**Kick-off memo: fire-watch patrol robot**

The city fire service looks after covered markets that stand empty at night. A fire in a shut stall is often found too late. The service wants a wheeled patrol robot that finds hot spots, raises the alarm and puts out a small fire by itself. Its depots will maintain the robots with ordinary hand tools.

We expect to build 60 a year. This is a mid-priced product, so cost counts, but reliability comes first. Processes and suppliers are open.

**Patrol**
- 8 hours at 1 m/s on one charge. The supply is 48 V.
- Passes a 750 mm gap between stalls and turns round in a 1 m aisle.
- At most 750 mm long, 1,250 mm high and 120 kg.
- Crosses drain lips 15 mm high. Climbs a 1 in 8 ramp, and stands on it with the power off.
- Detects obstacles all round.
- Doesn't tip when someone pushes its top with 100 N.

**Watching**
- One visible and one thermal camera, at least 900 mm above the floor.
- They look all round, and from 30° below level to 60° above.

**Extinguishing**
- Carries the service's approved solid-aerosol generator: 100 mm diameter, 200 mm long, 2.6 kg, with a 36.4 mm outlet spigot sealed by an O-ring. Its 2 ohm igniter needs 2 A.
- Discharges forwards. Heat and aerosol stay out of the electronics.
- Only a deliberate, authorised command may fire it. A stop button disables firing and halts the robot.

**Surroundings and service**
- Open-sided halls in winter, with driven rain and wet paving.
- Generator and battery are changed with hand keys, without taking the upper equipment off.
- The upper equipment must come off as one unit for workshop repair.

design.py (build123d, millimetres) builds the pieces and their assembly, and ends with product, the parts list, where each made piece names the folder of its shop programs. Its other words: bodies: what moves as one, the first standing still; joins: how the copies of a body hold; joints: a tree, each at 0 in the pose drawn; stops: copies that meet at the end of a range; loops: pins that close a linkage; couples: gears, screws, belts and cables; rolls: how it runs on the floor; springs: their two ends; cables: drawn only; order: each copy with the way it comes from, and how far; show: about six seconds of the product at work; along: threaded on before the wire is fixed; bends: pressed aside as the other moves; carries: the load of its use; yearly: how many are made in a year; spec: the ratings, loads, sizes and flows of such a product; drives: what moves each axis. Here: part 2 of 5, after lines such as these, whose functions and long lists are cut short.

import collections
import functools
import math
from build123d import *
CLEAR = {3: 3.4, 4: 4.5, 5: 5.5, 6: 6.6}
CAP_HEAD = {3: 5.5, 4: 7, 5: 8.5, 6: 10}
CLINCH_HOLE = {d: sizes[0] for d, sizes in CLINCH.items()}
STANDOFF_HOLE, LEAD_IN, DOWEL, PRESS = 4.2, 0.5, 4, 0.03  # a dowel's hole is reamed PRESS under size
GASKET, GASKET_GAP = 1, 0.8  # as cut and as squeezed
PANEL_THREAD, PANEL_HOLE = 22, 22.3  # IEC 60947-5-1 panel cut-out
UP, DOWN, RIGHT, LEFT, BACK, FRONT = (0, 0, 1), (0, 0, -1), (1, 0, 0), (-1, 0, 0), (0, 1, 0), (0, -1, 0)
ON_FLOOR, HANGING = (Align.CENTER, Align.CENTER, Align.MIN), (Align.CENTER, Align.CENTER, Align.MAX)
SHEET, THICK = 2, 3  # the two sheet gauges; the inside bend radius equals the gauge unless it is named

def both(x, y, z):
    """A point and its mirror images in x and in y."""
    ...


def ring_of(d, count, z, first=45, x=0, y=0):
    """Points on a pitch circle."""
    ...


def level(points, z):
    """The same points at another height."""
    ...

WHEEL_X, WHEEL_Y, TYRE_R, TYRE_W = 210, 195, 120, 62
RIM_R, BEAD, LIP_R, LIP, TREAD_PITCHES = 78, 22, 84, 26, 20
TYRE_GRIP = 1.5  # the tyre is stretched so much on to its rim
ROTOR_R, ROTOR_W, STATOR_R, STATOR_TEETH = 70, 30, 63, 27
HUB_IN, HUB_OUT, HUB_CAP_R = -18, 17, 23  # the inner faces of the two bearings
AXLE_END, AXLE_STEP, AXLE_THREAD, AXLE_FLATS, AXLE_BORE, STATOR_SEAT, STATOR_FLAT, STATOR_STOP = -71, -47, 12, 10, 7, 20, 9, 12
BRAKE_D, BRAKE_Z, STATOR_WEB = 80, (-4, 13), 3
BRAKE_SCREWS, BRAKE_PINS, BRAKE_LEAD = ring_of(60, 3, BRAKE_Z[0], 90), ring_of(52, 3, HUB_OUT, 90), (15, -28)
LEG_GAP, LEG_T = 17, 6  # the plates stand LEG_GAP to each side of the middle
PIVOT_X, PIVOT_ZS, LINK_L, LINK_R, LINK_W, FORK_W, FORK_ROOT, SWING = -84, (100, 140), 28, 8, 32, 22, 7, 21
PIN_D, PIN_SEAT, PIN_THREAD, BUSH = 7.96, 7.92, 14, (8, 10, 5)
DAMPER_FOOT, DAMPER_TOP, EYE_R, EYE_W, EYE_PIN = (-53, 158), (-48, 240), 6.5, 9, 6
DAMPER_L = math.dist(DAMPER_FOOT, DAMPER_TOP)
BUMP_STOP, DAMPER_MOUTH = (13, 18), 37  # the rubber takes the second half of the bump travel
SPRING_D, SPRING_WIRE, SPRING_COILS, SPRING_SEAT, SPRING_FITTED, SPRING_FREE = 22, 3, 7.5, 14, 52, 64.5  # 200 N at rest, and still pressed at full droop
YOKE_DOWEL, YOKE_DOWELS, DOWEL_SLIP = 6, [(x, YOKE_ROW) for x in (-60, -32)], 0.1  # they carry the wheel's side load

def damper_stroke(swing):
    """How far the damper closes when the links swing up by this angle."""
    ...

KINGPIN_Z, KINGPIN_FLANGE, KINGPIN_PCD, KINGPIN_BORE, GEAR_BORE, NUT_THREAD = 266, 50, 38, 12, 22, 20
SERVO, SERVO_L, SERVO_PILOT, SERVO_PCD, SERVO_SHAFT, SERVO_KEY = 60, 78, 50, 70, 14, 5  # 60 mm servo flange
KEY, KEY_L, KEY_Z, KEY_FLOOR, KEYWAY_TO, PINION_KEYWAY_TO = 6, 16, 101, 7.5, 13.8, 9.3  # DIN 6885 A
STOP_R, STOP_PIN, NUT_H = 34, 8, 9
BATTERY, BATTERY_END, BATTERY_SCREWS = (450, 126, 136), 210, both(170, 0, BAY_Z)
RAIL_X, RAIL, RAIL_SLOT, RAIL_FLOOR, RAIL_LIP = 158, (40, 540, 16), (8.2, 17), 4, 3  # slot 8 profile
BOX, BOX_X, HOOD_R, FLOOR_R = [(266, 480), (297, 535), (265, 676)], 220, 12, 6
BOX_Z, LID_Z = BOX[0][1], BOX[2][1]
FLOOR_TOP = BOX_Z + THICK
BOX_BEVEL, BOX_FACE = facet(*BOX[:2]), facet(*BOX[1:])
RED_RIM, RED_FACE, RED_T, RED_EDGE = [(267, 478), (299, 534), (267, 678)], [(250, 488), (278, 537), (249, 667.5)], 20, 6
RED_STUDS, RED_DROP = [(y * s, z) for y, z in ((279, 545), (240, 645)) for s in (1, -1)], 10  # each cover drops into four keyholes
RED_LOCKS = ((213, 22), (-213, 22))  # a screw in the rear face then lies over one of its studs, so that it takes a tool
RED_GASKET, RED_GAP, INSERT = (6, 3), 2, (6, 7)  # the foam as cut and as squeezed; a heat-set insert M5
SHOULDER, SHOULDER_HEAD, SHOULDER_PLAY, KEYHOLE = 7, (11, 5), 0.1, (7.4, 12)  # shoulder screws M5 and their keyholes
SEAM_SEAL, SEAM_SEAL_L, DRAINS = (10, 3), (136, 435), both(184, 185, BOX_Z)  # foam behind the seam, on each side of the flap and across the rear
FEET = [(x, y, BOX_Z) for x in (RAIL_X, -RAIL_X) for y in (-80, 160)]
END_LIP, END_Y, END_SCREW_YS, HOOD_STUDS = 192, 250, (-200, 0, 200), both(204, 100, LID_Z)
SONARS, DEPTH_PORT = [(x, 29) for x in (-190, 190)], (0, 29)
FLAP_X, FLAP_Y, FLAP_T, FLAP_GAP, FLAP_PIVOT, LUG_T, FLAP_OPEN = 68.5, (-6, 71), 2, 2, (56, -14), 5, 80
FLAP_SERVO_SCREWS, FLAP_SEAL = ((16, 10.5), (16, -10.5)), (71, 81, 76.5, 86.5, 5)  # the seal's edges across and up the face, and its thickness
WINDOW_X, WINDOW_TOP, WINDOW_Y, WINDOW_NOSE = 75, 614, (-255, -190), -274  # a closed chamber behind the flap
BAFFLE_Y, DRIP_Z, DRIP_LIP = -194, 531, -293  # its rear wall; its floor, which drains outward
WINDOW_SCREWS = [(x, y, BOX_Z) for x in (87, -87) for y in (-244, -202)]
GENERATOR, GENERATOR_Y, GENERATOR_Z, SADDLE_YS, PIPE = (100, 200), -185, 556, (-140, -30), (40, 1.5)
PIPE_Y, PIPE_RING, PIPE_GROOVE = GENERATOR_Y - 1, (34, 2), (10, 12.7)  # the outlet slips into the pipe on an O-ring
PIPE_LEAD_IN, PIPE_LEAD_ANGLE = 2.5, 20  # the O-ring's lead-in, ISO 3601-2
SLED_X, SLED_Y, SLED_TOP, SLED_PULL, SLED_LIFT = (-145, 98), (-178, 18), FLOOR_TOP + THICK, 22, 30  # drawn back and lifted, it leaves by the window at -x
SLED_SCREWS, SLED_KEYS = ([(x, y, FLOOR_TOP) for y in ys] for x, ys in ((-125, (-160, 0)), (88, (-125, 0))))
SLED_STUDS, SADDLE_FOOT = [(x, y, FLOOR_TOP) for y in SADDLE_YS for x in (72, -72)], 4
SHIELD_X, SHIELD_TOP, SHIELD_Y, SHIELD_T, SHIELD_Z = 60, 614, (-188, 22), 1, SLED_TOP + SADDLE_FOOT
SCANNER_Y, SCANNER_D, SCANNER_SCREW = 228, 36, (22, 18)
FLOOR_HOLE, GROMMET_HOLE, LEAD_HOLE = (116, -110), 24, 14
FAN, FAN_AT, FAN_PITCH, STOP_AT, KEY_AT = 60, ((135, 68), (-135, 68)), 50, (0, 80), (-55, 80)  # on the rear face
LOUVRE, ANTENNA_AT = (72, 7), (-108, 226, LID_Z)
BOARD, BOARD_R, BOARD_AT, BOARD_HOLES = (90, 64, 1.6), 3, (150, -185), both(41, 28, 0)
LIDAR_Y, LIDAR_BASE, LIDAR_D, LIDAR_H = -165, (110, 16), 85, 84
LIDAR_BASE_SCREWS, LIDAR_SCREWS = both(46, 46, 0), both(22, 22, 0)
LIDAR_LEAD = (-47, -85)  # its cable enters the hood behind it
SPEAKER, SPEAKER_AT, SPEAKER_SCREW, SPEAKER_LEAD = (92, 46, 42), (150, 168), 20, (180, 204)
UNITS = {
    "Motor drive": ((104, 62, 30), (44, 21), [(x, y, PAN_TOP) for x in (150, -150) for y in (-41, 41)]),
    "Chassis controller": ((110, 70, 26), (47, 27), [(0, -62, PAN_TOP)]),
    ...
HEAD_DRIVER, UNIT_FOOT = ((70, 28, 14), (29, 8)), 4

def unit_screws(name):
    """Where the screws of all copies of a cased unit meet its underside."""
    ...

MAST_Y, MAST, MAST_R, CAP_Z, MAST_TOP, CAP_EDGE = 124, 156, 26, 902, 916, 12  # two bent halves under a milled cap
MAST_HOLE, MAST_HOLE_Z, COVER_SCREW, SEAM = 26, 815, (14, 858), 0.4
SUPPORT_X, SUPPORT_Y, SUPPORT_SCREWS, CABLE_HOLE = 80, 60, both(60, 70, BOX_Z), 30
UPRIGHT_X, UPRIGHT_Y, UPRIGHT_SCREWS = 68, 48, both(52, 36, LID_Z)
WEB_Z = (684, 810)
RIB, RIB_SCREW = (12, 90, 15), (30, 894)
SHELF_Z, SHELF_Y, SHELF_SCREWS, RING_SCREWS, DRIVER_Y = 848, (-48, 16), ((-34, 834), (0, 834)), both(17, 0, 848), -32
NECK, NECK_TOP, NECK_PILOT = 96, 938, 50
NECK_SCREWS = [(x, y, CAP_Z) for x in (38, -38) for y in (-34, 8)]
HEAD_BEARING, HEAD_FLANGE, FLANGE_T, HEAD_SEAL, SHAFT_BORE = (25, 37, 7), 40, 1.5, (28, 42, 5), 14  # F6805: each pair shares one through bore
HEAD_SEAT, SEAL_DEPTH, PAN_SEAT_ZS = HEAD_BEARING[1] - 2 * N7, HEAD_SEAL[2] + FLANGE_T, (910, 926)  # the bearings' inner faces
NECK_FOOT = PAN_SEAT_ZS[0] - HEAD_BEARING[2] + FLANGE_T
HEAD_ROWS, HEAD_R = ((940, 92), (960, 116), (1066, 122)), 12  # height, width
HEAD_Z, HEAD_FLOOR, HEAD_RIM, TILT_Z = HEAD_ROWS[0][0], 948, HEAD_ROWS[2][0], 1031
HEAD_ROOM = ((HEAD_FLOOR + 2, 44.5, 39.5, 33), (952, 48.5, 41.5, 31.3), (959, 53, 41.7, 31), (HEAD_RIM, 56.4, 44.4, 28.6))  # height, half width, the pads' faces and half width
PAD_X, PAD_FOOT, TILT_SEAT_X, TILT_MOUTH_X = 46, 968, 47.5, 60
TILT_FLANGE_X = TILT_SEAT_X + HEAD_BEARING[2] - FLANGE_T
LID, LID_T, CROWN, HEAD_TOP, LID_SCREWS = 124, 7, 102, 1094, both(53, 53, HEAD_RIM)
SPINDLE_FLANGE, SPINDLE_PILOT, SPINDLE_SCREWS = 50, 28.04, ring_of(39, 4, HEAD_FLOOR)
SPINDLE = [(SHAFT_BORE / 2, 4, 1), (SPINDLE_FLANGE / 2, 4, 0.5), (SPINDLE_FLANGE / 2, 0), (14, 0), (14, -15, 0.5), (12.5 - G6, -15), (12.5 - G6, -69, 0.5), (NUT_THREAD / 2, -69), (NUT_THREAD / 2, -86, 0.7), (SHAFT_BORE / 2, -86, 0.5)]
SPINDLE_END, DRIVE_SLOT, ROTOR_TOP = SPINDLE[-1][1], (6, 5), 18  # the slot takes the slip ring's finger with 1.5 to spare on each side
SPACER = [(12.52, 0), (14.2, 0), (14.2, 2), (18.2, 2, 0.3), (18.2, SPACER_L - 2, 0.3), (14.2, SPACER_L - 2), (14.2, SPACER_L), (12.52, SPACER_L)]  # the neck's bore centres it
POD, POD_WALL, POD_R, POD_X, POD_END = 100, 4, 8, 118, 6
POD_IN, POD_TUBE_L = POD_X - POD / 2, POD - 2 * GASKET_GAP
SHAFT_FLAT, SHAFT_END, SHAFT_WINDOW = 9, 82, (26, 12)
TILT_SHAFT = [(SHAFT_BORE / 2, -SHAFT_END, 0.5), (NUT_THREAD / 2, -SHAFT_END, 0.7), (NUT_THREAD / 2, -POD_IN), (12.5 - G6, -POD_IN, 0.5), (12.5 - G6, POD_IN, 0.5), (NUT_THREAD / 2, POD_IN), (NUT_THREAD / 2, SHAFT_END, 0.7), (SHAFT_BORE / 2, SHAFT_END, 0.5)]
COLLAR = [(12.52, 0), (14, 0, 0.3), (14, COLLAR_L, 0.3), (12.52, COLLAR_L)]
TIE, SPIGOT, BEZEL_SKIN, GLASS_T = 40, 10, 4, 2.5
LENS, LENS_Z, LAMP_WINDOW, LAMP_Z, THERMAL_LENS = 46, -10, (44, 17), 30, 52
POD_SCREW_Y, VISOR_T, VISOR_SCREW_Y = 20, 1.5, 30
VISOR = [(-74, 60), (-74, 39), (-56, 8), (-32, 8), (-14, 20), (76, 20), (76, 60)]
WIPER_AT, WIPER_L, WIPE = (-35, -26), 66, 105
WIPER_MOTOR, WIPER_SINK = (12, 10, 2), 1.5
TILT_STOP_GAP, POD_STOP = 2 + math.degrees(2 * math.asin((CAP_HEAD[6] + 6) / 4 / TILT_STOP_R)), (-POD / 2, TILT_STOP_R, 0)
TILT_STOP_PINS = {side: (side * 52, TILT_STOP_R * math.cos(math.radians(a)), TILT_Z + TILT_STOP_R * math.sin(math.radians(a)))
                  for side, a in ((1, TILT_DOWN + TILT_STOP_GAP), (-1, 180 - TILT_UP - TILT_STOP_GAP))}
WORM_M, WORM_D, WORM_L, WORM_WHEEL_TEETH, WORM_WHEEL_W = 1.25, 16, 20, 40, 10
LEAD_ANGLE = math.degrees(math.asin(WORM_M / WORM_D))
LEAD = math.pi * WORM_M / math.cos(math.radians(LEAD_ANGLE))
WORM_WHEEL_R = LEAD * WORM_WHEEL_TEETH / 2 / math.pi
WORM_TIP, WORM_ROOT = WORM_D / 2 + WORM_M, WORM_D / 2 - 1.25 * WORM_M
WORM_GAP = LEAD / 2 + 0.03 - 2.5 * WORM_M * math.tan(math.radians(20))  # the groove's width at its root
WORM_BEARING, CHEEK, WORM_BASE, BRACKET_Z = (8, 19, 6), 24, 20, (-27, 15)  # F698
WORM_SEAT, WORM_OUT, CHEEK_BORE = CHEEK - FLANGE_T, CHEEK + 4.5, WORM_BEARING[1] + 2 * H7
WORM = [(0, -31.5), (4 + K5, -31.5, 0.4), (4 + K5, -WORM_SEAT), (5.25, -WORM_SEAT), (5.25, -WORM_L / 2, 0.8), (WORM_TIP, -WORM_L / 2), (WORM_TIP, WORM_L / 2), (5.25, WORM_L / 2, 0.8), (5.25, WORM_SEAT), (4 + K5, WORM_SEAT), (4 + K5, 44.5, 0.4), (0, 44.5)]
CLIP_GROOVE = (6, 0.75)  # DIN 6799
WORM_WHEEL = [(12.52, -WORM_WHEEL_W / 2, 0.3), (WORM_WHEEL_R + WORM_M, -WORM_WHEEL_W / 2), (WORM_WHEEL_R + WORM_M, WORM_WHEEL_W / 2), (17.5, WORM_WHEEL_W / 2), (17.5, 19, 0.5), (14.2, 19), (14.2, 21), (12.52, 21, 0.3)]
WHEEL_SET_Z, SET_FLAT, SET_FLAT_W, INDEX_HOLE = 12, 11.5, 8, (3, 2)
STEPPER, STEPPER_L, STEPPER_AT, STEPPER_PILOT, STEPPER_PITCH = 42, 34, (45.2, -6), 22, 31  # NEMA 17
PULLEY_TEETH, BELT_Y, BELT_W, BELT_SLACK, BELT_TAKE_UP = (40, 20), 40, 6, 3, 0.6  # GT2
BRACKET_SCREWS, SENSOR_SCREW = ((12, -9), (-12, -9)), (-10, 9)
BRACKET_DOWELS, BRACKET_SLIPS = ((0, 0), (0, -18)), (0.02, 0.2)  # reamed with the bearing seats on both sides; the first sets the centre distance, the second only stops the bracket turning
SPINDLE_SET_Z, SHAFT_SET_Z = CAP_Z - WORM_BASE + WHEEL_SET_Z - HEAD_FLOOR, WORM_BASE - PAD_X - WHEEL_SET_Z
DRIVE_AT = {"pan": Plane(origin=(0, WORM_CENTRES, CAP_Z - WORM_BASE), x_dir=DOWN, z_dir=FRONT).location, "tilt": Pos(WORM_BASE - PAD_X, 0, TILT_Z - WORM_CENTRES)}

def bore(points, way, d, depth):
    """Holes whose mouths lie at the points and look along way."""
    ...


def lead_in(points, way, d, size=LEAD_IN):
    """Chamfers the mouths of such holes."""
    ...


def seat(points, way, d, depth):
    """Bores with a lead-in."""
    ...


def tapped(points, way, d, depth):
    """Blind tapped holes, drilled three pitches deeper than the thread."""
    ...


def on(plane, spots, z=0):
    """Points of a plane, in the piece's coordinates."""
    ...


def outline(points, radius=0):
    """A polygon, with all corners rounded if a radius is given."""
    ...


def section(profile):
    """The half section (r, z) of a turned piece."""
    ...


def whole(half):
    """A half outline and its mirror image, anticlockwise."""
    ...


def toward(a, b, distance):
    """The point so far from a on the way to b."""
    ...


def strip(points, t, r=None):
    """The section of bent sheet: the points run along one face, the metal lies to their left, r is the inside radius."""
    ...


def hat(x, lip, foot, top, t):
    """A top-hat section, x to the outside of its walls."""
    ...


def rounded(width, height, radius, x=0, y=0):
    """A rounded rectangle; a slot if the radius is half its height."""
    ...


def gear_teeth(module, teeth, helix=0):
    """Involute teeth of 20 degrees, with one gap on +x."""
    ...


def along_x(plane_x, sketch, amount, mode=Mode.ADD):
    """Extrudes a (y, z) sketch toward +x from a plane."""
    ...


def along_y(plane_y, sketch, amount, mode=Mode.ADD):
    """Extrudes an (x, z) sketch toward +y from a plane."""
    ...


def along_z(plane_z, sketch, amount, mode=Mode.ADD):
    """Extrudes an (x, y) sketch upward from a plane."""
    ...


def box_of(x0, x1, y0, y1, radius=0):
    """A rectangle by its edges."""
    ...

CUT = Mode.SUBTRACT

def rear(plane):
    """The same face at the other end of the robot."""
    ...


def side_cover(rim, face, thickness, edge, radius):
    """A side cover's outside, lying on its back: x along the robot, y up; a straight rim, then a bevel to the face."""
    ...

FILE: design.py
# ---- Payload box
SCANNER_SCREWS = [(s * SCANNER_SCREW[0], y + s * SCANNER_SCREW[1], BOX_Z) for y in (-SCANNER_Y, SCANNER_Y) for s in (1, -1)]
END_SCREWS = [(s * HOOD_STUDS[0][0], y, BOX_Z) for s in (1, -1) for y in END_SCREW_YS]
BOARD_POSTS = [(BOARD_AT[0] + y, BOARD_AT[1] + x, BOX_Z) for x, y, _ in BOARD_HOLES]


def at_mast(points):
    return [(x, y + MAST_Y, z) for x, y, z in points]


def make_box_floor():
    half = [BOX[0], toward(BOX[1], BOX[0], 1.5)]
    with BuildPart() as floor:
        along_x(-BOX_X, strip([*[(-y, z) for y, z in half[::-1]], *half], THICK, FLOOR_R), 2 * BOX_X)
        seam = math.dist(*BOX[:2])
        extrude(BOX_BEVEL * box_of(-FLAP_X - FLAP_GAP, FLAP_X + FLAP_GAP, seam - 7, seam), amount=-THICK, mode=CUT)
        bore(on(BOX_BEVEL, [*SONARS, DEPTH_PORT]), BOX_BEVEL.z_dir, PANEL_HOLE, THICK)
        bore(both(0, SCANNER_Y, BOX_Z), DOWN, SCANNER_D + 1, THICK)
        bore([(*FLOOR_HOLE, BOX_Z)], DOWN, GROMMET_HOLE, THICK)
        bore(FEET, DOWN, CLEAR[6], THICK)
        bore(at_mast(SUPPORT_SCREWS) + level(SLED_KEYS, BOX_Z) + DRAINS, DOWN, CLEAR[5], THICK)
        bore(WINDOW_SCREWS + SCANNER_SCREWS + END_SCREWS, DOWN, CLEAR[4], THICK)
        bore([p for name, unit in UNITS.items() if unit[2][0][2] == FLOOR_TOP for p in unit_screws(name)], UP, CLINCH_HOLE[4], THICK)
        bore(SLED_SCREWS, UP, CLINCH_HOLE[5], THICK)
        bore(BOARD_POSTS, DOWN, STANDOFF_HOLE, THICK)
    return floor.part


def fan_screws(x, y):
    return [(x + s * FAN_PITCH / 2, y + s * FAN_PITCH / 2) for s in (1, -1)]


def make_box_hood():
    back = rear(BOX_FACE)
    with BuildPart() as hood:
        along_x(-BOX_X, strip(whole([toward(*BOX[1:], 0.5), BOX[2]]), SHEET, HOOD_R), 2 * BOX_X)
        extrude(BOX_FACE * box_of(-FLAP_X - FLAP_GAP, FLAP_X + FLAP_GAP, -5, FLAP_Y[1] + FLAP_GAP, 2), amount=-SHEET, mode=CUT)
        for x, y in FAN_AT:  # air slots behind the louvres
            for k, length in zip(range(-3, 4), (28, 42, 50, 54, 50, 42, 28)):
                extrude(back * rounded(length, 4, 2, x, y + 7.5 * k), amount=-SHEET, mode=CUT)
            bore(on(back, fan_screws(x, y)), back.z_dir, CLEAR[4], SHEET)
        bore(on(back, (STOP_AT, KEY_AT)), back.z_dir, PANEL_HOLE, SHEET)
        bore(on(back, RED_LOCKS), back.z_dir, CLINCH_HOLE[5], SHEET)
        bore(HOOD_STUDS, UP, 4, SHEET)
        bore([(x, y + LIDAR_Y, LID_Z) for x, y, _ in LIDAR_BASE_SCREWS], UP, CLINCH_HOLE[4], SHEET)
        bore([(*LIDAR_LEAD, LID_Z)], UP, GROMMET_HOLE, SHEET)
        bore([(*SPEAKER_LEAD, LID_Z)], UP, LEAD_HOLE, SHEET)
        bore([ANTENNA_AT], UP, PANEL_HOLE, SHEET)
        bore([(SPEAKER_AT[0] + s * SPEAKER_SCREW, SPEAKER_AT[1], LID_Z) for s in (1, -1)], UP, CLEAR[4], SHEET)
        bore(at_mast(UPRIGHT_SCREWS), UP, CLEAR[5], SHEET)
        bore([(0, MAST_Y, LID_Z)], UP, CABLE_HOLE, SHEET)
    return hood.part


def keyhole(x, y, run):
    """A slot for a shoulder screw that rests at x, y; its head passes so far along y."""
    return Pos(x, y + run / 2) * Rot(0, 0, 90) * rounded(abs(run) + KEYHOLE[0], KEYHOLE[0], KEYHOLE[0] / 2) + Pos(x, y + run) * Circle(KEYHOLE[1] / 2, mode=Mode.PRIVATE)


RED_KEYHOLES = [keyhole(y, z, RED_DROP) for y, z in RED_STUDS]
SLED_KEYHOLES = [keyhole(x, y, -SLED_PULL) for x, y, _ in SLED_KEYS]


def make_end_frame():
    top = LID_Z - SHEET
    with BuildPart() as frame:
        along_y(-END_Y, strip([(END_LIP, FLOOR_TOP), (BOX_X, FLOOR_TOP), (BOX_X, top), (END_LIP, top)], SHEET), 2 * END_Y)
        along_x(BOX_X - SHEET, outline(whole([(269, 494), (293, 536), (265, 662)])), SHEET)
        along_x(BOX_X - SHEET, rounded(410, 150, 16, 0, 580), SHEET, CUT)  # generator and electronics come out through this window
        for hole in RED_KEYHOLES:
            along_x(BOX_X - SHEET, hole, SHEET, CUT)
        bore(level([p for p in END_SCREWS if p[0] > 0], FLOOR_TOP), DOWN, CLINCH_HOLE[4], SHEET)
        bore(level([p for p in HOOD_STUDS if p[0] > 0], top), UP, CLEAR[4], SHEET)
    return frame.part


def make_red_cover():
    with BuildPart() as cover:
        side_cover(RED_RIM, RED_FACE, RED_T, RED_EDGE, 14)
        along_z(0, rounded(416, 164, 12, 0, 578), RED_T - 5, CUT)
        bore([(y, z, 0) for y, z in RED_STUDS], DOWN, INSERT[0], INSERT[1] + 2)
    return cover.part


def make_cover_gasket():
    """It lies on the edges of hood and floor and on the end frame's rim."""
    with BuildPart() as gasket:
        edge = outline(whole(BOX), FLOOR_R + THICK)
        along_z(-RED_GASKET[1], edge - offset(edge, -RED_GASKET[0], mode=Mode.PRIVATE), RED_GASKET[1])
    return gasket.part


def make_flap():
    with BuildPart() as flap:
        along_z(-FLAP_T, box_of(-FLAP_X, FLAP_X, *FLAP_Y, 1.5), FLAP_T)
    return flap.part


def make_flap_lug():
    """About its pin: x up the flap, y out toward it."""
    reach = -FLAP_PIVOT[1] - FLAP_T
    with BuildPart() as lug:
        along_z(0, outline([(-40, reach), (-40, reach - 5), (-12, reach - 5), (-4, -6), (6, -6), (6, reach)], 1), LUG_T)
        bore([(0, 0, LUG_T)], UP, DOWEL - PRESS, LUG_T)
    return lug.part


FLAP_AXIS = on(BOX_FACE, [(0, FLAP_PIVOT[0])], FLAP_PIVOT[1])[0]
FLAP_DRIVE = Plane(origin=(WINDOW_X, *FLAP_AXIS[1:]), x_dir=BACK, z_dir=RIGHT)


def make_window_frame():
    """Walls and roof of the outlet chamber; its nose lies in the foam behind the hood."""
    (front, back), chin = WINDOW_Y, DRIP_Z - 4
    with BuildPart() as frame:
        along_y(DRIP_LIP, hat(WINDOW_X, 96, FLOOR_TOP, WINDOW_TOP, SHEET), back - DRIP_LIP)
        along_x(-100, outline([(back, FLOOR_TOP), (front, FLOOR_TOP), (front, chin), (-287, chin), (-291, 537), (WINDOW_NOSE, WINDOW_TOP - 2 * SHEET), (WINDOW_NOSE, WINDOW_TOP), (back, WINDOW_TOP)]), 200, Mode.INTERSECT)
        along_x(-WINDOW_X, rounded(32, 22, 8, -SCANNER_Y + 6, 508), SHEET, CUT)  # the planar lidar's cable
        bore([FLAP_DRIVE.origin], RIGHT, DOWEL + DOWEL_SLIP, 2 * WINDOW_X)
        bore(on(FLAP_DRIVE, FLAP_SERVO_SCREWS), RIGHT, 3, SHEET)
        bore(level(WINDOW_SCREWS, FLOOR_TOP), DOWN, CLINCH_HOLE[4], SHEET)
    return frame.part


def make_outlet_baffle():
    half, top = WINDOW_X - SHEET, WINDOW_TOP - SHEET
    with BuildPart() as baffle:
        along_y(BAFFLE_Y, outline(whole([(half, FLOOR_TOP + 1), (half, top - SHEET), (half - SHEET, top)])), SHEET)
        bore([(0, BAFFLE_Y, GENERATOR_Z)], FRONT, PIPE[0] + 0.2, SHEET)
    return baffle.part


def make_drip_tray():
    half, lip = WINDOW_X - SHEET, FLAP_X + 1
    with BuildPart() as tray:
        along_z(DRIP_Z, outline(whole([(lip, DRIP_LIP), (lip, DRIP_LIP + 4), (half, DRIP_LIP + 4), (half, BAFFLE_Y)])), SHEET)
    return tray.part


def make_flap_seal():
    inner, outer, low, high, t = FLAP_SEAL
    with BuildPart() as foam:
        along_z(-t, outline(whole([(inner, low), (inner, 2), (outer, 2), (outer, high)])), t)
    return foam.part


def make_generator_sled():
    with BuildPart() as sled:
        along_y(SLED_Y[0], strip([(SLED_X[0], FLOOR_TOP + 52), (SLED_X[0], FLOOR_TOP), (SLED_X[1], FLOOR_TOP)], THICK), SLED_Y[1] - SLED_Y[0])
        along_x(SLED_X[0], rounded(100, 24, 12, sum(SLED_Y) / 2, FLOOR_TOP + 30), THICK, CUT)  # the handle
        for hole in SLED_KEYHOLES:
            along_z(FLOOR_TOP, hole, THICK, CUT)
        bore(SLED_SCREWS, DOWN, CLEAR[5], THICK)
        bore(SLED_STUDS, DOWN, 5, THICK)
    return sled.part


PIPE_MITRE = math.degrees(math.atan2(BOX[1][0] - BOX[2][0], BOX[2][1] - BOX[1][1]))
PIPE_L = PIPE_Y + BOX[1][0] - (GENERATOR_Z - BOX[1][1]) * math.tan(math.radians(PIPE_MITRE)) - FLAP_T / math.cos(math.radians(PIPE_MITRE))
PIPE_BORE = PIPE[0] - 2 * PIPE[1]
PIPE_SECTION = [(PIPE_BORE / 2 + PIPE_LEAD_IN * math.tan(math.radians(PIPE_LEAD_ANGLE)), 0), (PIPE[0] / 2, 0), (PIPE[0] / 2, PIPE_L + 10), (PIPE_BORE / 2, PIPE_L + 10), (PIPE_BORE / 2, PIPE_LEAD_IN)]


def make_outlet_pipe():
    """The flap lies on its mitred end."""
    with BuildPart() as pipe:
        revolve(section(PIPE_SECTION), Axis.Z)
        split(bisect_by=Plane(Pos(0, 0, PIPE_L) * Rot(-PIPE_MITRE, 0, 0)), keep=Keep.BOTTOM)
    return pipe.part


def make_heat_shield():
    with BuildPart() as shield:
        along_y(SHIELD_Y[0], hat(SHIELD_X, 80, SHIELD_Z, SHIELD_TOP, SHIELD_T), SHIELD_Y[1] - SHIELD_Y[0])
        bore(level(SLED_STUDS, SHIELD_Z), DOWN, CLEAR[5], SHIELD_T)
    return shield.part


def make_lidar_base():
    side, height = LIDAR_BASE
    with BuildPart() as base:
        along_z(0, rounded(side, side, 8), height - 5)
        along_z(height - 5, rounded(LIDAR_D + 1, LIDAR_D + 1, 16), 5)
        along_z(0, rounded(side + 20, 64, 4), 3, CUT)  # air passes under the base
        bore(LIDAR_BASE_SCREWS, DOWN, CLEAR[4], height - 5)
        bore(LIDAR_SCREWS, DOWN, CLEAR[3], height)
        bore(LIDAR_SCREWS, DOWN, 6.5, 10)
    return base.part


def make_igniter_board():
    with BuildPart() as board:
        along_z(0, rounded(*BOARD[:2], BOARD_R), BOARD[2])
        bore(BOARD_HOLES, DOWN, 3.2, BOARD[2])
    return board.part


# ---- Mast
def make_mast_support():
    """A wall across the box: it takes a sideways push on the mast."""
    top = LID_Z - SHEET
    with BuildPart() as support:
        along_x(-SUPPORT_X, strip([(SUPPORT_Y + 18, FLOOR_TOP + THICK), (SUPPORT_Y, FLOOR_TOP + THICK), (SUPPORT_Y, top), (26, top)], THICK), 2 * SUPPORT_X)
        along_y(SUPPORT_Y - THICK, rounded(120, 110, 14, 0, 600), THICK, CUT)
        bore(level([p for p in UPRIGHT_SCREWS if p[1] > 0], top), UP, CLINCH_HOLE[5], THICK)
        bore(level([p for p in SUPPORT_SCREWS if p[1] > 0], FLOOR_TOP), DOWN, CLINCH_HOLE[5], THICK)
    return support.part


def make_mast_upright():
    outer = UPRIGHT_X + THICK
    with BuildPart() as upright:
        along_y(-UPRIGHT_Y, strip([(42, LID_Z), (outer, LID_Z), (outer, CAP_Z)], THICK), 2 * UPRIGHT_Y)
        along_x(UPRIGHT_X, rounded(56, 84, 12, 0, 746), THICK, CUT)
        bore([p for p in UPRIGHT_SCREWS if p[0] > 0], DOWN, CLEAR[5], THICK)
        bore([(outer, s * RIB_SCREW[0], RIB_SCREW[1]) for s in (1, -1)], RIGHT, CLEAR[5], THICK)
        bore([(outer, s * y, z) for y, z in SHELF_SCREWS for s in (1, -1) if abs(y) > 10], RIGHT, CLEAR[4], THICK)
        bore([(outer, 0, SHELF_SCREWS[1][1])], RIGHT, CLEAR[4], THICK)
        bore([(outer, s * COVER_SCREW[0], COVER_SCREW[1]) for s in (1, -1)], RIGHT, STANDOFF_HOLE, THICK)
    return upright.part


def make_mast_web():
    with BuildPart() as web:
        along_y(UPRIGHT_Y - THICK, box_of(-UPRIGHT_X, UPRIGHT_X, *WEB_Z), THICK)
        along_y(UPRIGHT_Y - THICK, rounded(84, 74, 20, 0, sum(WEB_Z) / 2), THICK, CUT)
    return web.part


DRIVER_SCREWS = [(s * HEAD_DRIVER[1][0], DRIVER_Y + s * HEAD_DRIVER[1][1], SHELF_Z) for s in (1, -1)]


def make_mast_shelf():
    with BuildPart() as shelf:
        along_y(SHELF_Y[0], strip([(UPRIGHT_X, SHELF_Z - 25), (UPRIGHT_X, SHELF_Z), (-UPRIGHT_X, SHELF_Z), (-UPRIGHT_X, SHELF_Z - 25)], SHEET), SHELF_Y[1] - SHELF_Y[0])
        bore([(0, 0, SHELF_Z)], UP, 22.5, SHEET)
        bore(RING_SCREWS, UP, CLINCH_HOLE[3], SHEET)
        bore(DRIVER_SCREWS, UP, CLINCH_HOLE[4], SHEET)
        for side in (1, -1):
            bore([(side * UPRIGHT_X, y, z) for y, z in SHELF_SCREWS], (side, 0, 0), CLINCH_HOLE[4], SHEET)
    return shelf.part


def make_mast_cover():
    half = MAST / 2
    with BuildPart() as cover:
        along_z(LID_Z + SEAM, strip([(-half, -SEAM), (-half, -half), (half, -half), (half, -SEAM)], SHEET, MAST_R - SHEET), CAP_Z - LID_Z - 2 * SEAM)
        bore([(half, 0, MAST_HOLE_Z)], RIGHT, MAST_HOLE, MAST)
        bore([(half, -COVER_SCREW[0], COVER_SCREW[1])], RIGHT, CLEAR[3], MAST)
    return cover.part

def bracket_screws(axis, depth, spots=BRACKET_SCREWS):
    """A worm bracket's screws or dowels, so far behind its base."""
    return [tuple((DRIVE_AT[axis] * Pos(-WORM_BASE - depth, y, z)).position) for y, z in spots]


def make_mast_cap():
    with BuildPart() as cap:
        along_z(CAP_Z, rounded(MAST, MAST, MAST_R), MAST_TOP - CAP_Z)
        fillet(cap.edges().group_by(Axis.Z)[-1], CAP_EDGE)
        for side in (1, -1):
            along_z(CAP_Z - RIB[2], rounded(*RIB[:2], 3, side * (UPRIGHT_X - RIB[0] / 2)), RIB[2])
            bore([(side * UPRIGHT_X, s * RIB_SCREW[0], RIB_SCREW[1]) for s in (1, -1)], (side, 0, 0), 5, RIB[0])
        seat([(0, 0, MAST_TOP)], UP, NECK_PILOT, MAST_TOP - CAP_Z)
        bore(NECK_SCREWS, DOWN, CLEAR[6], MAST_TOP - CAP_Z)
        bore(bracket_screws("pan", 0), DOWN, CLEAR[4], MAST_TOP - CAP_Z)
        bore(level(bracket_screws("pan", 0), MAST_TOP), UP, 8, 7)
        bore(bracket_screws("pan", 0, BRACKET_DOWELS), DOWN, DOWEL - PRESS, 8)
    return cap.part


def make_neck():
    with BuildPart() as neck:
        along_z(MAST_TOP, rounded(NECK, NECK, HEAD_R), NECK_TOP - MAST_TOP)
        with Locations((0, 0, NECK_FOOT)):
            Cylinder(NECK_PILOT / 2 - 0.03, MAST_TOP - NECK_FOOT, align=ON_FLOOR)
        chamfer(neck.edges().group_by(Axis.Z)[0], LEAD_IN)
        seat([(0, 0, NECK_FOOT)], DOWN, HEAD_SEAT, NECK_TOP - NECK_FOOT)
        seat([(0, 0, NECK_TOP)], UP, HEAD_SEAL[1], SEAL_DEPTH)
        lead_in([(0, 0, NECK_TOP - SEAL_DEPTH)], UP, HEAD_SEAT)
        tapped(level(NECK_SCREWS, MAST_TOP), DOWN, 6, 13)
    return neck.part


# ---- Head
def head_room(z, half, pad_x, pad_y):
    """A section of the room inside the head housing, with the two pads that carry the tilt bearings."""
    with BuildSketch(Plane.XY.offset(z)) as room:
        RectangleRounded(2 * half, 2 * half, half - pad_y - 7)
        with Locations((pad_x + 20, 0), (-pad_x - 20, 0)):
            Rectangle(40, 2 * pad_y, mode=CUT)
        fillet(room.vertices().filter_by(lambda v: abs(abs(v.Y) - pad_y) < 0.01), min(4, (half - pad_x) / 2 - 0.1))
    return room.sketch


def drawn_on(rows, stock):
    """Sections whose last taper runs on so far above the rim."""
    share = stock / (rows[-1][0] - rows[-2][0])
    return [*rows[:-1], [b + (b - a) * share for a, b in zip(*rows[-2:])]]


def head_outside(stock=0):
    loft([Plane.XY.offset(z) * rounded(width, width, HEAD_R) for z, width in drawn_on(HEAD_ROWS, stock)], ruled=True)


def head_inside(stock=0, mode=CUT):
    loft([head_room(*row) for row in drawn_on(HEAD_ROOM, stock)], ruled=True, mode=mode)


def make_head_housing():
    outer = HEAD_ROWS[2][1] / 2
    with BuildPart() as housing:
        head_outside()
        head_inside()
        along_z(PAD_FOOT, box_of(-PAD_X, PAD_X, -35, 35), HEAD_RIM - PAD_FOOT, CUT)
        bore([(0, 0, HEAD_FLOOR + 2)], UP, SPINDLE_FLANGE + 4, 2)
        bore([(0, 0, HEAD_FLOOR)], UP, SPINDLE_PILOT, HEAD_FLOOR - HEAD_Z)
        bore(SPINDLE_SCREWS, UP, 4, HEAD_FLOOR - HEAD_Z)
        bore([(outer, 0, TILT_Z)], RIGHT, HEAD_SEAT, 2 * outer)
        for side in (1, -1):
            bore([(side * outer, 0, TILT_Z)], (side, 0, 0), HEAD_SEAL[1], outer - TILT_FLANGE_X)
            lead_in([(side * TILT_FLANGE_X, 0, TILT_Z)], (side, 0, 0), HEAD_SEAT)
            lead_in([(side * TILT_MOUTH_X, 0, TILT_Z)], (side, 0, 0), HEAD_SEAL[1], 2 * LEAD_IN)
        bore(bracket_screws("tilt", outer - PAD_X), LEFT, CLEAR[4], outer - PAD_X)
        bore(bracket_screws("tilt", outer - PAD_X), LEFT, 8, outer - PAD_X - 7)
        bore(bracket_screws("tilt", outer - PAD_X, BRACKET_DOWELS), LEFT, DOWEL - PRESS, outer - PAD_X)
        for side, pin in TILT_STOP_PINS.items():
            bore([(side * outer, *pin[1:])], (side, 0, 0), 6 - PRESS, outer - abs(pin[0]))
        tapped(LID_SCREWS, UP, 4, 10)
    return housing.part


def make_head_lid():
    with BuildPart() as lid:
        along_z(HEAD_RIM + LID_T, rounded(CROWN, CROWN, HEAD_R), HEAD_TOP - HEAD_RIM - LID_T)
        fillet(lid.edges().group_by(Axis.Z)[-1], 5)
        bore(both(30, CROWN / 2 + 3, HEAD_TOP), UP, 11, HEAD_TOP - HEAD_RIM - LID_T)  # finger flutes
        along_z(HEAD_RIM, rounded(LID, LID, HEAD_R + 1), LID_T)
        along_z(HEAD_RIM, rounded(CROWN - 10, CROWN - 12, 10), HEAD_TOP - HEAD_RIM - 4, CUT)
        bore(LID_SCREWS, DOWN, CLEAR[4], LID_T)
    return lid.part


def make_lid_gasket():
    (_, width), (_, half, _, pad_y) = HEAD_ROWS[2], HEAD_ROOM[-1]
    with BuildPart() as gasket:
        along_z(-GASKET / 2, rounded(width, width, HEAD_R) - rounded(2 * half, 2 * half, half - pad_y - 5), GASKET)
        bore(level(LID_SCREWS, GASKET / 2), UP, CLEAR[4], GASKET)
    return gasket.part


def make_pan_spindle():
    with BuildPart() as spindle:
        revolve(section(SPINDLE), Axis.Z)
        bore(level(SPINDLE_SCREWS, 0), DOWN, CLEAR[4], 4)
        along_z(SPINDLE_SET_Z - SET_FLAT_W / 2, box_of(-13, 13, -13, -SET_FLAT), SET_FLAT_W, CUT)  # for the worm wheel's set screw
        along_y(-13, box_of(-DRIVE_SLOT[0] / 2, DRIVE_SLOT[0] / 2, SPINDLE_END - 5, SPINDLE_END + DRIVE_SLOT[1], 2.1), 13, CUT)
    return spindle.part


def make_bearing_spacer():
    with BuildPart() as spacer:
        revolve(section(SPACER), Axis.Z)
    return spacer.part


def make_tilt_shaft():
    with BuildPart() as shaft:
        revolve(section(TILT_SHAFT), Axis.Z)
        for z in (POD_IN, -SHAFT_END):  # the flats that clock the pods
            along_z(z, box_of(SHAFT_FLAT, 13, -10, 10), SHAFT_END - POD_IN, CUT)
        along_x(0, Rot(0, 0, 90) * rounded(*SHAFT_WINDOW, SHAFT_WINDOW[1] / 2), 13, CUT)  # the cables' way in
        along_z(SHAFT_SET_Z - SET_FLAT_W / 2, box_of(-13, -SET_FLAT, -13, 13), SET_FLAT_W, CUT)  # for the worm wheel's set screw
    return shaft.part


def make_seal_collar():
    with BuildPart() as collar:
        revolve(section(COLLAR), Axis.Z)
    return collar.part


STEPPER_SCREWS = [(STEPPER_AT[0] + x, CHEEK + THICK, STEPPER_AT[1] + z) for x, z, _ in both(STEPPER_PITCH / 2, STEPPER_PITCH / 2, 0)]


def make_worm_bracket():
    outer = CHEEK + THICK
    with BuildPart() as bracket:
        along_z(BRACKET_Z[0], strip([(STEPPER_AT[0] + STEPPER / 2, outer), (-WORM_BASE, outer), (-WORM_BASE, -outer), (16, -outer)], THICK), BRACKET_Z[1] - BRACKET_Z[0])
        bore([(0, outer, 0)], BACK, CHEEK_BORE, 2 * outer)
        for x, z, d in ((*STEPPER_AT, STEPPER_PILOT + 0.5), *((x, z, CLEAR[3]) for x, _, z in STEPPER_SCREWS)):  # the stepper slides to fit and tighten the belt
            along_y(CHEEK, rounded(d + BELT_SLACK + BELT_TAKE_UP, d, d / 2, x + (BELT_TAKE_UP - BELT_SLACK) / 2, z), THICK, CUT)
        bore([(-WORM_BASE, y, z) for y, z in BRACKET_SCREWS], LEFT, CLINCH_HOLE[4], THICK)
        for spot, slip in zip(BRACKET_DOWELS, BRACKET_SLIPS):
            bore([(-WORM_BASE, *spot)], LEFT, DOWEL + slip, THICK)
        bore([(-WORM_BASE, *SENSOR_SCREW)], LEFT, 3, THICK)
    return bracket.part


def make_worm():
    """Single start, right hand; the groove lies on +x at z = 0."""
    top = WORM_GAP / 2 + (WORM_TIP + 0.3 - WORM_ROOT) * math.tan(math.radians(20))
    with BuildPart() as groove:
        with BuildLine():
            Helix(LEAD, LEAD, WORM_D / 2)
        sweep(Plane.XZ * outline([(WORM_ROOT, -WORM_GAP / 2), (WORM_TIP + 0.3, -top), (WORM_TIP + 0.3, top), (WORM_ROOT, WORM_GAP / 2)]), is_frenet=True)
    with BuildPart() as worm:
        revolve(section(WORM), Axis.Z)
        for turn in range(-4, 4):
            add(groove.part.moved(Pos(0, 0, turn * LEAD)), mode=CUT)
        revolve(Plane.XZ * box_of(CLIP_GROOVE[0] / 2, 5, -WORM_OUT - CLIP_GROOVE[1], -WORM_OUT), Axis.Z, mode=CUT)
    return worm.part


def make_worm_wheel():
    """Cut from drawn bar, and hobbed at the worm's lead angle with no throat"""
    twist = math.degrees(WORM_WHEEL_W * math.tan(math.radians(LEAD_ANGLE)) / WORM_WHEEL_R)
    teeth = Pos(0, 0, -WORM_WHEEL_W / 2) * Rot(0, 0, -twist / 2) * gear_teeth(WORM_M, WORM_WHEEL_TEETH, LEAD_ANGLE).face()
    with BuildPart() as wheel:
        add(Solid.extrude_linear_with_rotation(teeth, (0, 0, 0), (0, 0, WORM_WHEEL_W), twist))
        bore([(0, 0, WORM_WHEEL_W / 2)], UP, 35, WORM_WHEEL_W)
        revolve(section([WORM_WHEEL[0], (17.5, -WORM_WHEEL_W / 2), *WORM_WHEEL[4:]]), Axis.Z)
        bore([(17.5, 0, WHEEL_SET_Z)], RIGHT, 5, 7)
        bore([(-17.5, 0, WHEEL_SET_Z)], LEFT, *INDEX_HOLE)  # the mark that the home sensor finds
    return wheel.part


# ---- Camera pods: about the pod's middle, looking along -y
TIES = both(TIE, TIE, 0)


def make_pod_tube():
    """The tilt shaft enters from -x."""
    half = POD / 2
    with BuildPart() as tube:
        along_y(-POD_TUBE_L / 2, rounded(POD, POD, POD_R), POD_TUBE_L)
        along_y(-half, rounded(POD - 2 * POD_WALL, POD - 2 * POD_WALL, POD_R - POD_WALL), POD, CUT)
        with BuildSketch(Plane.YZ.offset(-half)):
            Circle(NUT_THREAD / 2 + 0.1)
            with Locations((0, -SHAFT_FLAT - 5.08)):
                Rectangle(NUT_THREAD, 10, mode=CUT)
        extrude(amount=POD_WALL, mode=CUT)
        bore(both(0, POD_SCREW_Y, -half), DOWN, CLEAR[4], POD_WALL)
        bore(both(0, VISOR_SCREW_Y, half), UP, 4, POD_WALL)
        bore([POD_STOP], LEFT, 6, POD_WALL)
    return tube.part


def pod_end(spigot, skin):
    """An end of a pod, lying on its face: a plate with a spigot, hollow between four corner lands."""
    along_z(-POD_END, rounded(POD, POD, POD_R), POD_END)
    along_z(0, rounded(POD - 2 * POD_WALL - 0.6, POD - 2 * POD_WALL - 0.6, POD_R - POD_WALL), spigot)
    chamfer(edges().group_by(Axis.Z)[-1], LEAD_IN)
    quarter = [(43.5, TIE - 6), (TIE - 6, TIE - 6), (TIE - 6, 43.5)]
    along_z(skin - POD_END, outline(whole([*[(x, -y) for x, y in quarter[::-1]], *quarter]), 3.2), POD_END + spigot, CUT)


def make_camera_bezel():
    """Its y points down on the robot."""
    with BuildPart() as bezel:
        pod_end(SPIGOT, BEZEL_SKIN)
        tapped(level(TIES, SPIGOT), UP, 4, 8.5)
        bore([(0, -LENS_Z, 0)], UP, LENS, POD_END)
        bore([(0, -LENS_Z, -POD_END)], DOWN, LENS + 4, GLASS_T)  # the glasses lie flush, so that the wiper runs over them
        along_z(-POD_END, rounded(*LAMP_WINDOW, 4, 0, -LAMP_Z), POD_END, CUT)
        along_z(-POD_END, rounded(LAMP_WINDOW[0] + 4, LAMP_WINDOW[1] + 4, 5, 0, -LAMP_Z), GLASS_T, CUT)
        bore([(WIPER_AT[0], -WIPER_AT[1], 0)], UP, 3.1, POD_END)
        along_z(BEZEL_SKIN - POD_END - WIPER_SINK, rounded(WIPER_MOTOR[0] + 0.2, WIPER_MOTOR[1] + 0.2, 2.1, WIPER_AT[0], -WIPER_AT[1]), WIPER_SINK, CUT)  # takes the motor's torque
    return bezel.part


def make_thermal_bezel():
    with BuildPart() as bezel:
        pod_end(SPIGOT, BEZEL_SKIN)
        tapped(level(TIES, SPIGOT), UP, 4, 8.5)
        bore([(0, 0, 0)], UP, THERMAL_LENS, POD_END)
        bore([(0, 0, BEZEL_SKIN - POD_END)], UP, THERMAL_LENS + 4, GLASS_T)
    return bezel.part


def make_pod_back():
    with BuildPart() as back:
        pod_end(3, 3)
        bore(level(TIES, -POD_END), DOWN, CLEAR[4], POD_END + 3)
        bore(level(TIES, -POD_END), DOWN, 8, 3)
    return back.part


def make_pod_gasket():
    inside = POD - 2 * POD_WALL - 0.4
    with BuildPart() as gasket:
        along_z(-GASKET / 2, rounded(POD, POD, POD_R) - rounded(inside, inside, POD_R - POD_WALL), GASKET)
    return gasket.part


def make_sun_hood():
    outer, (front, _), (back, _) = POD / 2 + VISOR_T, VISOR[0], VISOR[-1]
    with BuildPart() as hood:
        along_y(front, strip([(outer, 0), (outer, outer), (-outer, outer), (-outer, 0)], VISOR_T, POD_R), back - front)
        along_x(-outer, outline(VISOR, 6), 2 * outer, Mode.INTERSECT)
        bore(both(0, VISOR_SCREW_Y, outer), UP, CLEAR[4], VISOR_T)
    return hood.part


# ---- Standard parts
def hex_socket(across, top, depth):
    with BuildSketch(Plane.XY.offset(top - depth)) as socket:
        RegularPolygon(across / 2, 6, major_radius=False)
    extrude(socket.sketch, amount=depth, mode=CUT)


def shank(d, length):
    return [(d / 2, 0), (d / 2, -length, 0.12 * d), (0, -length)]


def make_cap_screw(d, length):
    with BuildPart() as screw:
        revolve(section([(0, d), (CAP_HEAD[d] / 2, d, d / 12), (CAP_HEAD[d] / 2, 0), *shank(d, length)]), Axis.Z)
        hex_socket(max(d - 1, 2.5), d, 0.55 * d)
    return screw.part


def make_button_screw(d, length):
    r, h = min(0.95 * d, 5.25), 0.55 * d
    with BuildPart() as screw:
        revolve(section([(0, h), (0.4 * r, h), (0.9 * r, 0.4 * h), (r, 0.15 * h), (r, 0), *shank(d, length)]), Axis.Z)
        hex_socket({3: 2, 4: 2.5, 5: 3, 6: 4}[d], h, 0.6 * h)
    return screw.part


def make_set_screw(d, length):
    with BuildPart() as screw:
        revolve(section([(0, 0), *shank(d, length)]), Axis.Z)
        hex_socket(d / 2, 0, 0.45 * d)
    return screw.part


def make_shoulder_screw(shoulder, thread):
    """Its shoulder stands on z = 0."""
    under = shoulder + SHOULDER_PLAY
    top, r = under + SHOULDER_HEAD[1], SHOULDER_HEAD[0] / 2
    with BuildPart() as screw:
        revolve(section([(0, top), (r, top, 0.3), (r, under, 0.3), (SHOULDER / 2, under), (SHOULDER / 2, 0), *shank(5, thread)]), Axis.Z)
        hex_socket(4, top, 3)
    return screw.part


def make_o_ring(inside, cord):
    with BuildPart() as ring:
        Torus((inside + cord) / 2, cord / 2)
    return ring.part


def make_nut(d, across, height):
    with BuildPart() as nut:
        with BuildSketch():
            RegularPolygon(across / 2, 6, major_radius=False)
            Circle(d / 2, mode=CUT)
        extrude(amount=height)
    return nut.part


def make_turned(*profile):
    """Any bought part that is a plain body of revolution."""
    with BuildPart() as part:
        revolve(section(list(profile)), Axis.Z)
    return part.part


def make_ring(inside, outside, height):
    return make_turned((inside / 2, 0), (outside / 2, 0), (outside / 2, height), (inside / 2, height))


def raceway(r, width, flange_d):
    """Where a flanged bearing's balls run in the inner ring."""
    return [(r, 0.3 * width), (r - 0.6, 0.4 * width), (r - 0.6, 0.6 * width), (r, 0.7 * width)] if flange_d else []


def make_inner_ring(bore_d, outside, width, flange_d=0):
    r = (bore_d + 0.32 * (outside - bore_d)) / 2
    return make_turned((bore_d / 2, 0, 0.3), (r, 0), *raceway(r, width, flange_d), (r, width), (bore_d / 2, width, 0.3))


def make_outer_ring(bore_d, outside, width, flange_d=0):
    """With its balls and shields; a flange, if any, lies at the top."""
    r, shield = (bore_d + 0.32 * (outside - bore_d)) / 2 + 0.05, outside / 2 - 0.16 * (outside - bore_d)
    top = [(outside / 2, width - FLANGE_T), (flange_d / 2, width - FLANGE_T), (flange_d / 2, width)] if flange_d else [(outside / 2, width, 0.3)]
    return make_turned((r, 0.3), (shield, 0.3), (shield, 0), (outside / 2, 0, 0.3), *top, (shield, width), (shield, width - 0.3), (r, width - 0.3), *raceway(r, width, flange_d)[::-1])


def make_lip_seal(shaft, outside, width):
    return make_turned((shaft / 2, 0), (outside / 2, 0), (outside / 2, width, 0.3), (outside / 2 - 1.5, width), (outside / 2 - 1.5, 1.2), (shaft / 2 + 1.2, 1.2), (shaft / 2, 2.5))


def make_lock_nut():
    with BuildPart() as nut:
        revolve(section([(NUT_THREAD / 2, 0), (16, 0, 0.5), (16, NUT_H, 0.5), (NUT_THREAD / 2, NUT_H)]), Axis.Z)
        with PolarLocations(16, 4):
            Box(4, 4, 2 * NUT_H, mode=CUT)
    return nut.part


def make_key():
    with BuildPart() as key:
        along_x(KEY_FLOOR, Rot(0, 0, 90) * rounded(KEY_L, KEY, KEY / 2), KEY)
    return key.part


def make_e_clip():
    with BuildPart() as clip:
        along_z(0, rounded(12, 12 - 0.02, 5.98), 0.7)
        bore([(0, 0, 0.7)], UP, CLIP_GROOVE[0], 0.7)
        along_z(0, box_of(0, 7, -2.63, 2.63), 0.7, CUT)
    return clip.part


def make_slot_nut():
    with BuildPart() as nut:
        along_y(-10, outline(whole([(7, RAIL_FLOOR + 1), (8, RAIL[2] - RAIL_LIP), (3.9, RAIL[2] - RAIL_LIP), (3.9, RAIL[2] - 1)])), 20)
        bore([(0, 0, RAIL[2])], UP, 6, RAIL[2])
    return nut.part


# ---- Bought units of the wheel modules
def make_tyre():
    half = TYRE_W / 2
    flank = [(LIP_R + 0.5, LIP), (91, half - 1), (97, half), (107, half - 5), (115.5, 15), (TYRE_R, 0)]
    with BuildPart() as tyre:
        with BuildSketch(Plane.XZ):
            with BuildLine():
                Spline(*flank, *[(r, -z) for r, z in flank[-2::-1]])
                Polyline((LIP_R + 0.5, -LIP), (LIP_R + 0.5, -BEAD), (RIM_R - TYRE_GRIP, -BEAD), (RIM_R - TYRE_GRIP, BEAD), (LIP_R + 0.5, BEAD), flank[0])
            make_face()
        revolve(axis=Axis.Z)
        sipes = [Rot(0, 0, 360 * (k + shift) / TREAD_PITCHES) * Pos(r, 0, side * z) * Rot(0, -side * lean, 0) * Rot(side * slant, 0, 0)
                 for k in range(TREAD_PITCHES) for side in (1, -1) for r, z, lean, slant, shift in ((118, 11, 24, 30, side / 4), (110.5, 22.5, 52, -28, side / 4 + 0.5))]
        with Locations(*sipes):
            Box(4, 27, 1.4, mode=CUT)
        for z in (-3.5, 3.5):
            revolve(Plane.XZ * box_of(TYRE_R - 2, TYRE_R + 1, z - 0.7, z + 0.7), Axis.Z, mode=CUT)
    return tyre.part


def make_stator():
    web, back = BRAKE_Z[0], BRAKE_Z[0] - STATOR_WEB
    with BuildPart() as stator:
        revolve(section([(0, back), (42, back), (42, -11), (47, -11), (47, 11), (42, 11), (42, web), (14, web), (14, STATOR_STOP), (0, STATOR_STOP)]), Axis.Z)
        revolve(Plane.XZ * box_of(STATOR_R - 2, STATOR_R, -11, 11), Axis.Z)  # tooth tips
        with PolarLocations(54, STATOR_TEETH):
            Box(15, 9.4, ROTOR_W - 2)  # wound teeth
        along_z(-15.5, box_of(-9, 9, -43, -21), back + 15.5)  # Hall sensors, encoder head and terminals
        along_z(back, rounded(STATOR_SEAT, STATOR_SEAT, STATOR_SEAT / 2 - 0.001) & box_of(-11, 11, -11, STATOR_FLAT), STATOR_STOP - back, CUT)
        bore([*BRAKE_SCREWS, (*BRAKE_LEAD, web)], UP, CLEAR[4], STATOR_WEB)
    return stator.part


def make_wheel_brake():
    """Coil, springs, armature and end plate in one case."""
    with BuildPart() as brake:
        revolve(Plane.XZ * box_of(19.5, BRAKE_D / 2, *BRAKE_Z), Axis.Z)
        bore(BRAKE_SCREWS, DOWN, 4, 9)
    return brake.part


def make_brake_rotor():
    """The friction disc's hub, with a flange that floats on three pins of the wheel."""
    low, high = BRAKE_Z[1] + 0.6, HUB_OUT - 0.4
    with BuildPart() as rotor:
        revolve(section([(14.5, 3), (19.4, 3), (19.4, low), (32, low), (32, high), (14.5, high)]), Axis.Z)
        bore(BRAKE_PINS, UP, DOWEL + DOWEL_SLIP, HUB_OUT - low)
    return rotor.part


def make_damper_rod():
    """From the lower eye."""
    with BuildPart() as rod:
        revolve(section([(0, 4), (4, 4), (4, 8), (7, 8.5), (7, SPRING_SEAT - 3), (3, SPRING_SEAT - 3), (3, 50), (5, 50), (5, 54), (0, 54)]), Axis.Z)
        with Locations(Rot(90, 0, 0)):
            Cylinder(EYE_R, EYE_W)
        bore([(0, EYE_W, 0)], BACK, EYE_PIN + 0.05, 2 * EYE_W)
    return rod.part


def make_spring_seat():
    """Slotted, so that it slides on to the rod under the compressed spring, whose end then sits in its rim."""
    with BuildPart() as washer:
        revolve(section([(3, -3), (12.5, -3, 0.5), (12.5, 1.5), (SPRING_D / 2 + 0.2, 1.5), (SPRING_D / 2 + 0.2, 0), (3, 0)]), Axis.Z)
        along_z(-3, box_of(0, 13, -3, 3), 3, CUT)
        along_z(0, box_of(0, 13, -7.3, 7.3), 1.5, CUT)  # the rim passes the bump stop
    return washer.part


def make_damper_body():
    collar, low, high = SPRING_SEAT + SPRING_FITTED, 50 + damper_stroke(-SWING), 54 + damper_stroke(SWING)
    with BuildPart() as body:
        revolve(section([(3.05, DAMPER_MOUTH), (7, DAMPER_MOUTH), (7, collar), (11.5, collar), (11.5, collar + 3), (5, collar + 3), (5, DAMPER_L - 4.5), (0, DAMPER_L - 4.5), (0, high), (5.05, high), (5.05, low), (3.05, low)]), Axis.Z)
        with Locations(Pos(0, 0, DAMPER_L) * Rot(90, 0, 0)):
            Cylinder(EYE_R, 12)
            Cylinder(6, 2 * LEG_GAP - 0.4)
            Cylinder(BUSH[0] / 2, 2 * LEG_GAP, mode=CUT)
    return body.part


def make_cable_clip():
    """The cable runs along z; the adhesive base lies toward +x."""
    with BuildPart() as clip:
        along_z(-7, box_of(LEG_GAP - 2, LEG_GAP, -5, 5), 14)
        along_z(-4, box_of(0, LEG_GAP - 2, -2, 2), 8)
        Cylinder(4.5, 8)
        Cylinder(2.5, 8, mode=CUT)
    return clip.part


def make_servo_case():
    with BuildPart() as case:
        along_z(-SERVO_L, rounded(SERVO, SERVO, 4), SERVO_L)
        Cylinder(SERVO_PILOT / 2 - 0.02, 3, align=ON_FLOOR)
        bore([(0, 0, 3)], UP, SERVO_SHAFT + 0.1, 20)
        bore(ring_of(SERVO_PCD, 4, 0), UP, 5, 10)
    return case.part


def make_servo_output():
    with BuildPart() as shaft:
        revolve(section([(0, -16), (SERVO_SHAFT / 2 - 0.01, -16), (SERVO_SHAFT / 2 - 0.01, 28, 0.5), (0, 28)]), Axis.Z)
        along_z(8, box_of(0, 9, -SERVO_KEY / 2 + 0.01, SERVO_KEY / 2 - 0.01), 18)
    return shaft.part


# ---- Bought electrics
def make_cased_unit(size, pitch, plugs, finned):
    """A case with two wells for its screws, and a keyed plug on top wherever a cable ends."""
    length, width, height = size
    with BuildPart() as case:
        along_z(0, rounded(length, width, 3), height)
        if finned:
            with Locations((0, 0, height)):
                with GridLocations(8, 1, int(length / 10), 1):
                    Box(4, width, 12, mode=CUT)
        for x, y in sorted(plugs):
            along_z(height - 6, Pos(x, y) * outline([(-4.5, -4), (4.5, -4), (4.5, 2), (2.5, 4), (-4.5, 4)]), 9)
        bore([(s * pitch[0], s * pitch[1], height) for s in (1, -1)], UP, CLEAR[4], height)
        bore([(s * pitch[0], s * pitch[1], height) for s in (1, -1)], UP, 9, height - UNIT_FOOT)
    return case.part


def make_battery():
    with BuildPart() as pack:
        along_z(0, rounded(*BATTERY[:2], 6, BATTERY_END - BATTERY[0] / 2), BATTERY[2])
        along_x(BATTERY_END, rounded(90, 14, 7, 0, 30), 34)  # handle
        along_z(0, rounded(24, 70, 4, BATTERY_END + 13), 60, CUT)
        along_x(BATTERY_END, outline([(12, 92), (40, 92), (40, 116), (16, 116), (12, 112)]), 26)  # keyed angle plug
        bore(level(BATTERY_SCREWS, 0), DOWN, 6, 12)
    return pack.part


def make_panel_device(head_d, head_h, depth):
    """A switch, socket or sensor for a 22.3 panel hole: its head stands on z = 0."""
    return make_turned((0, head_h), (head_d / 2, head_h, min(1.5, head_h / 3)), (head_d / 2, 0), (PANEL_THREAD / 2, 0), (PANEL_THREAD / 2, -10), (10, -10), (10, -depth), (0, -depth))


def make_block(length, width, height, radius=1):
    with BuildPart() as block:
        along_z(0, rounded(length, width, radius), height)
    return block.part


def make_scanner():
    """A planar lidar, hanging head down through the floor."""
    with BuildPart() as scanner:
        along_z(0, rounded(54, 46, 4), 40)
        revolve(section([(0, 0), (SCANNER_D / 2, 0), (SCANNER_D / 2, -40, 2), (0, -40)]), Axis.Z)
        bore([(s * SCANNER_SCREW[0], s * SCANNER_SCREW[1], 0) for s in (1, -1)], DOWN, 4, 8)
    return scanner.part


def make_lidar_body():
    with BuildPart() as lidar:
        revolve(section([(0, 0), (LIDAR_D / 2, 0), (LIDAR_D / 2, 4), (36, 4), (36, 32), (34, 32), (34, 62), (36, 62), (36, LIDAR_H - 5), (0, LIDAR_H - 5)]), Axis.Z)
        for z, height in ((4, 28), (62, LIDAR_H - 62)):  # cooling fins
            with Locations((0, 0, z)):
                with PolarLocations(37.5, 36):
                    Box(10, 2.6, height, align=ON_FLOOR)
        along_z(0, box_of(-54, -30, -11, 11, 3), 30)  # cable socket
        bore(LIDAR_SCREWS, DOWN, 3, 7)
    return lidar.part


def make_speaker():
    with BuildPart() as speaker:
        along_z(0, rounded(*SPEAKER[:2], 20), SPEAKER[2])
        fillet(speaker.edges().group_by(Axis.Z)[-1] + speaker.edges().group_by(Axis.Z)[0], 13)
        bore(both(SPEAKER_SCREW, 0, 0), DOWN, 4, 9)
    return speaker.part


def make_fan():
    with BuildPart() as fan:
        along_z(-20, rounded(FAN, FAN, 4), 20)
        bore([(0, 0, 0)], UP, FAN - 3, 20)
        with Locations((0, 0, -19.25)):
            with GridLocations(6, 1, 9, 1):
                Box(1.5, FAN - 2, 1.5)  # finger guard
        with Locations((0, 0, -9)):
            Cylinder(12, 14)
            with PolarLocations(20, 7):
                Box(19, 12, 1, rotation=(35, 0, 0))
        bore([(x, y, 0) for x, y in fan_screws(0, 0)], UP, 4, 10)
    return fan.part


def make_louvre():
    """Its slats shed the rain outward and down."""
    side, depth = LOUVRE
    with BuildPart() as louvre:
        along_z(0, rounded(side, side, 5), depth)
        for k in range(-3, 4):
            y, half = 7.5 * k, 19 if abs(k) > 1 else 28
            along_x(-half, outline([(y - 2.5, 0), (y + 2.5, 0), (y + 2.5 - depth, depth), (y - 2.5 - depth, depth)]), 2 * half, CUT)
        bore([(x, y, depth) for x, y in fan_screws(0, 0)], UP, CLEAR[4], depth)
    return louvre.part

def make_depth_camera():
    """Its round window looks through the floor's bevel; its front is bonded to the sheet."""
    with BuildPart() as camera:
        along_z(-THICK - 16, rounded(40, 28, 3), 16)
        revolve(section([(0, -THICK), (PANEL_THREAD / 2, -THICK), (PANEL_THREAD / 2, 0.5, 0.5), (8, 0.5), (8, 0), (0, 0)]), Axis.Z)
    return camera.part


def make_flap_servo():
    with BuildPart() as servo:
        along_z(0, rounded(33, 13, 6.5, 10), 26)
        along_z(0, rounded(12, 29, 2, FLAP_SERVO_SCREWS[0][0]), 3)
        bore([(0, 0, 0)], DOWN, DOWEL + 0.1, 11)
        bore([(x, y, 3) for x, y in FLAP_SERVO_SCREWS], UP, CLEAR[3], 3)
    return servo.part


SPIGOT_R = PIPE[0] / 2 - PIPE[1] - 0.3


def make_generator():
    """Its outlet spigot stands on z = 0."""
    r, length = GENERATOR[0] / 2, GENERATOR[1]
    with BuildPart() as can:
        revolve(section([(0, -length), (r, -length, 4), (r, 0, 4), (SPIGOT_R, 0), (SPIGOT_R, 20, 0.5), (14, 20), (14, -10), (0, -10)]), Axis.Z)
        revolve(Plane.XZ * box_of(PIPE_RING[0] / 2, r, *PIPE_GROOVE), Axis.Z, mode=CUT)
        along_z(-length - 8, outline([(-6, -5), (6, -5), (6, 3), (4, 5), (-6, 5)]), 8)  # keyed igniter plug
    return can.part
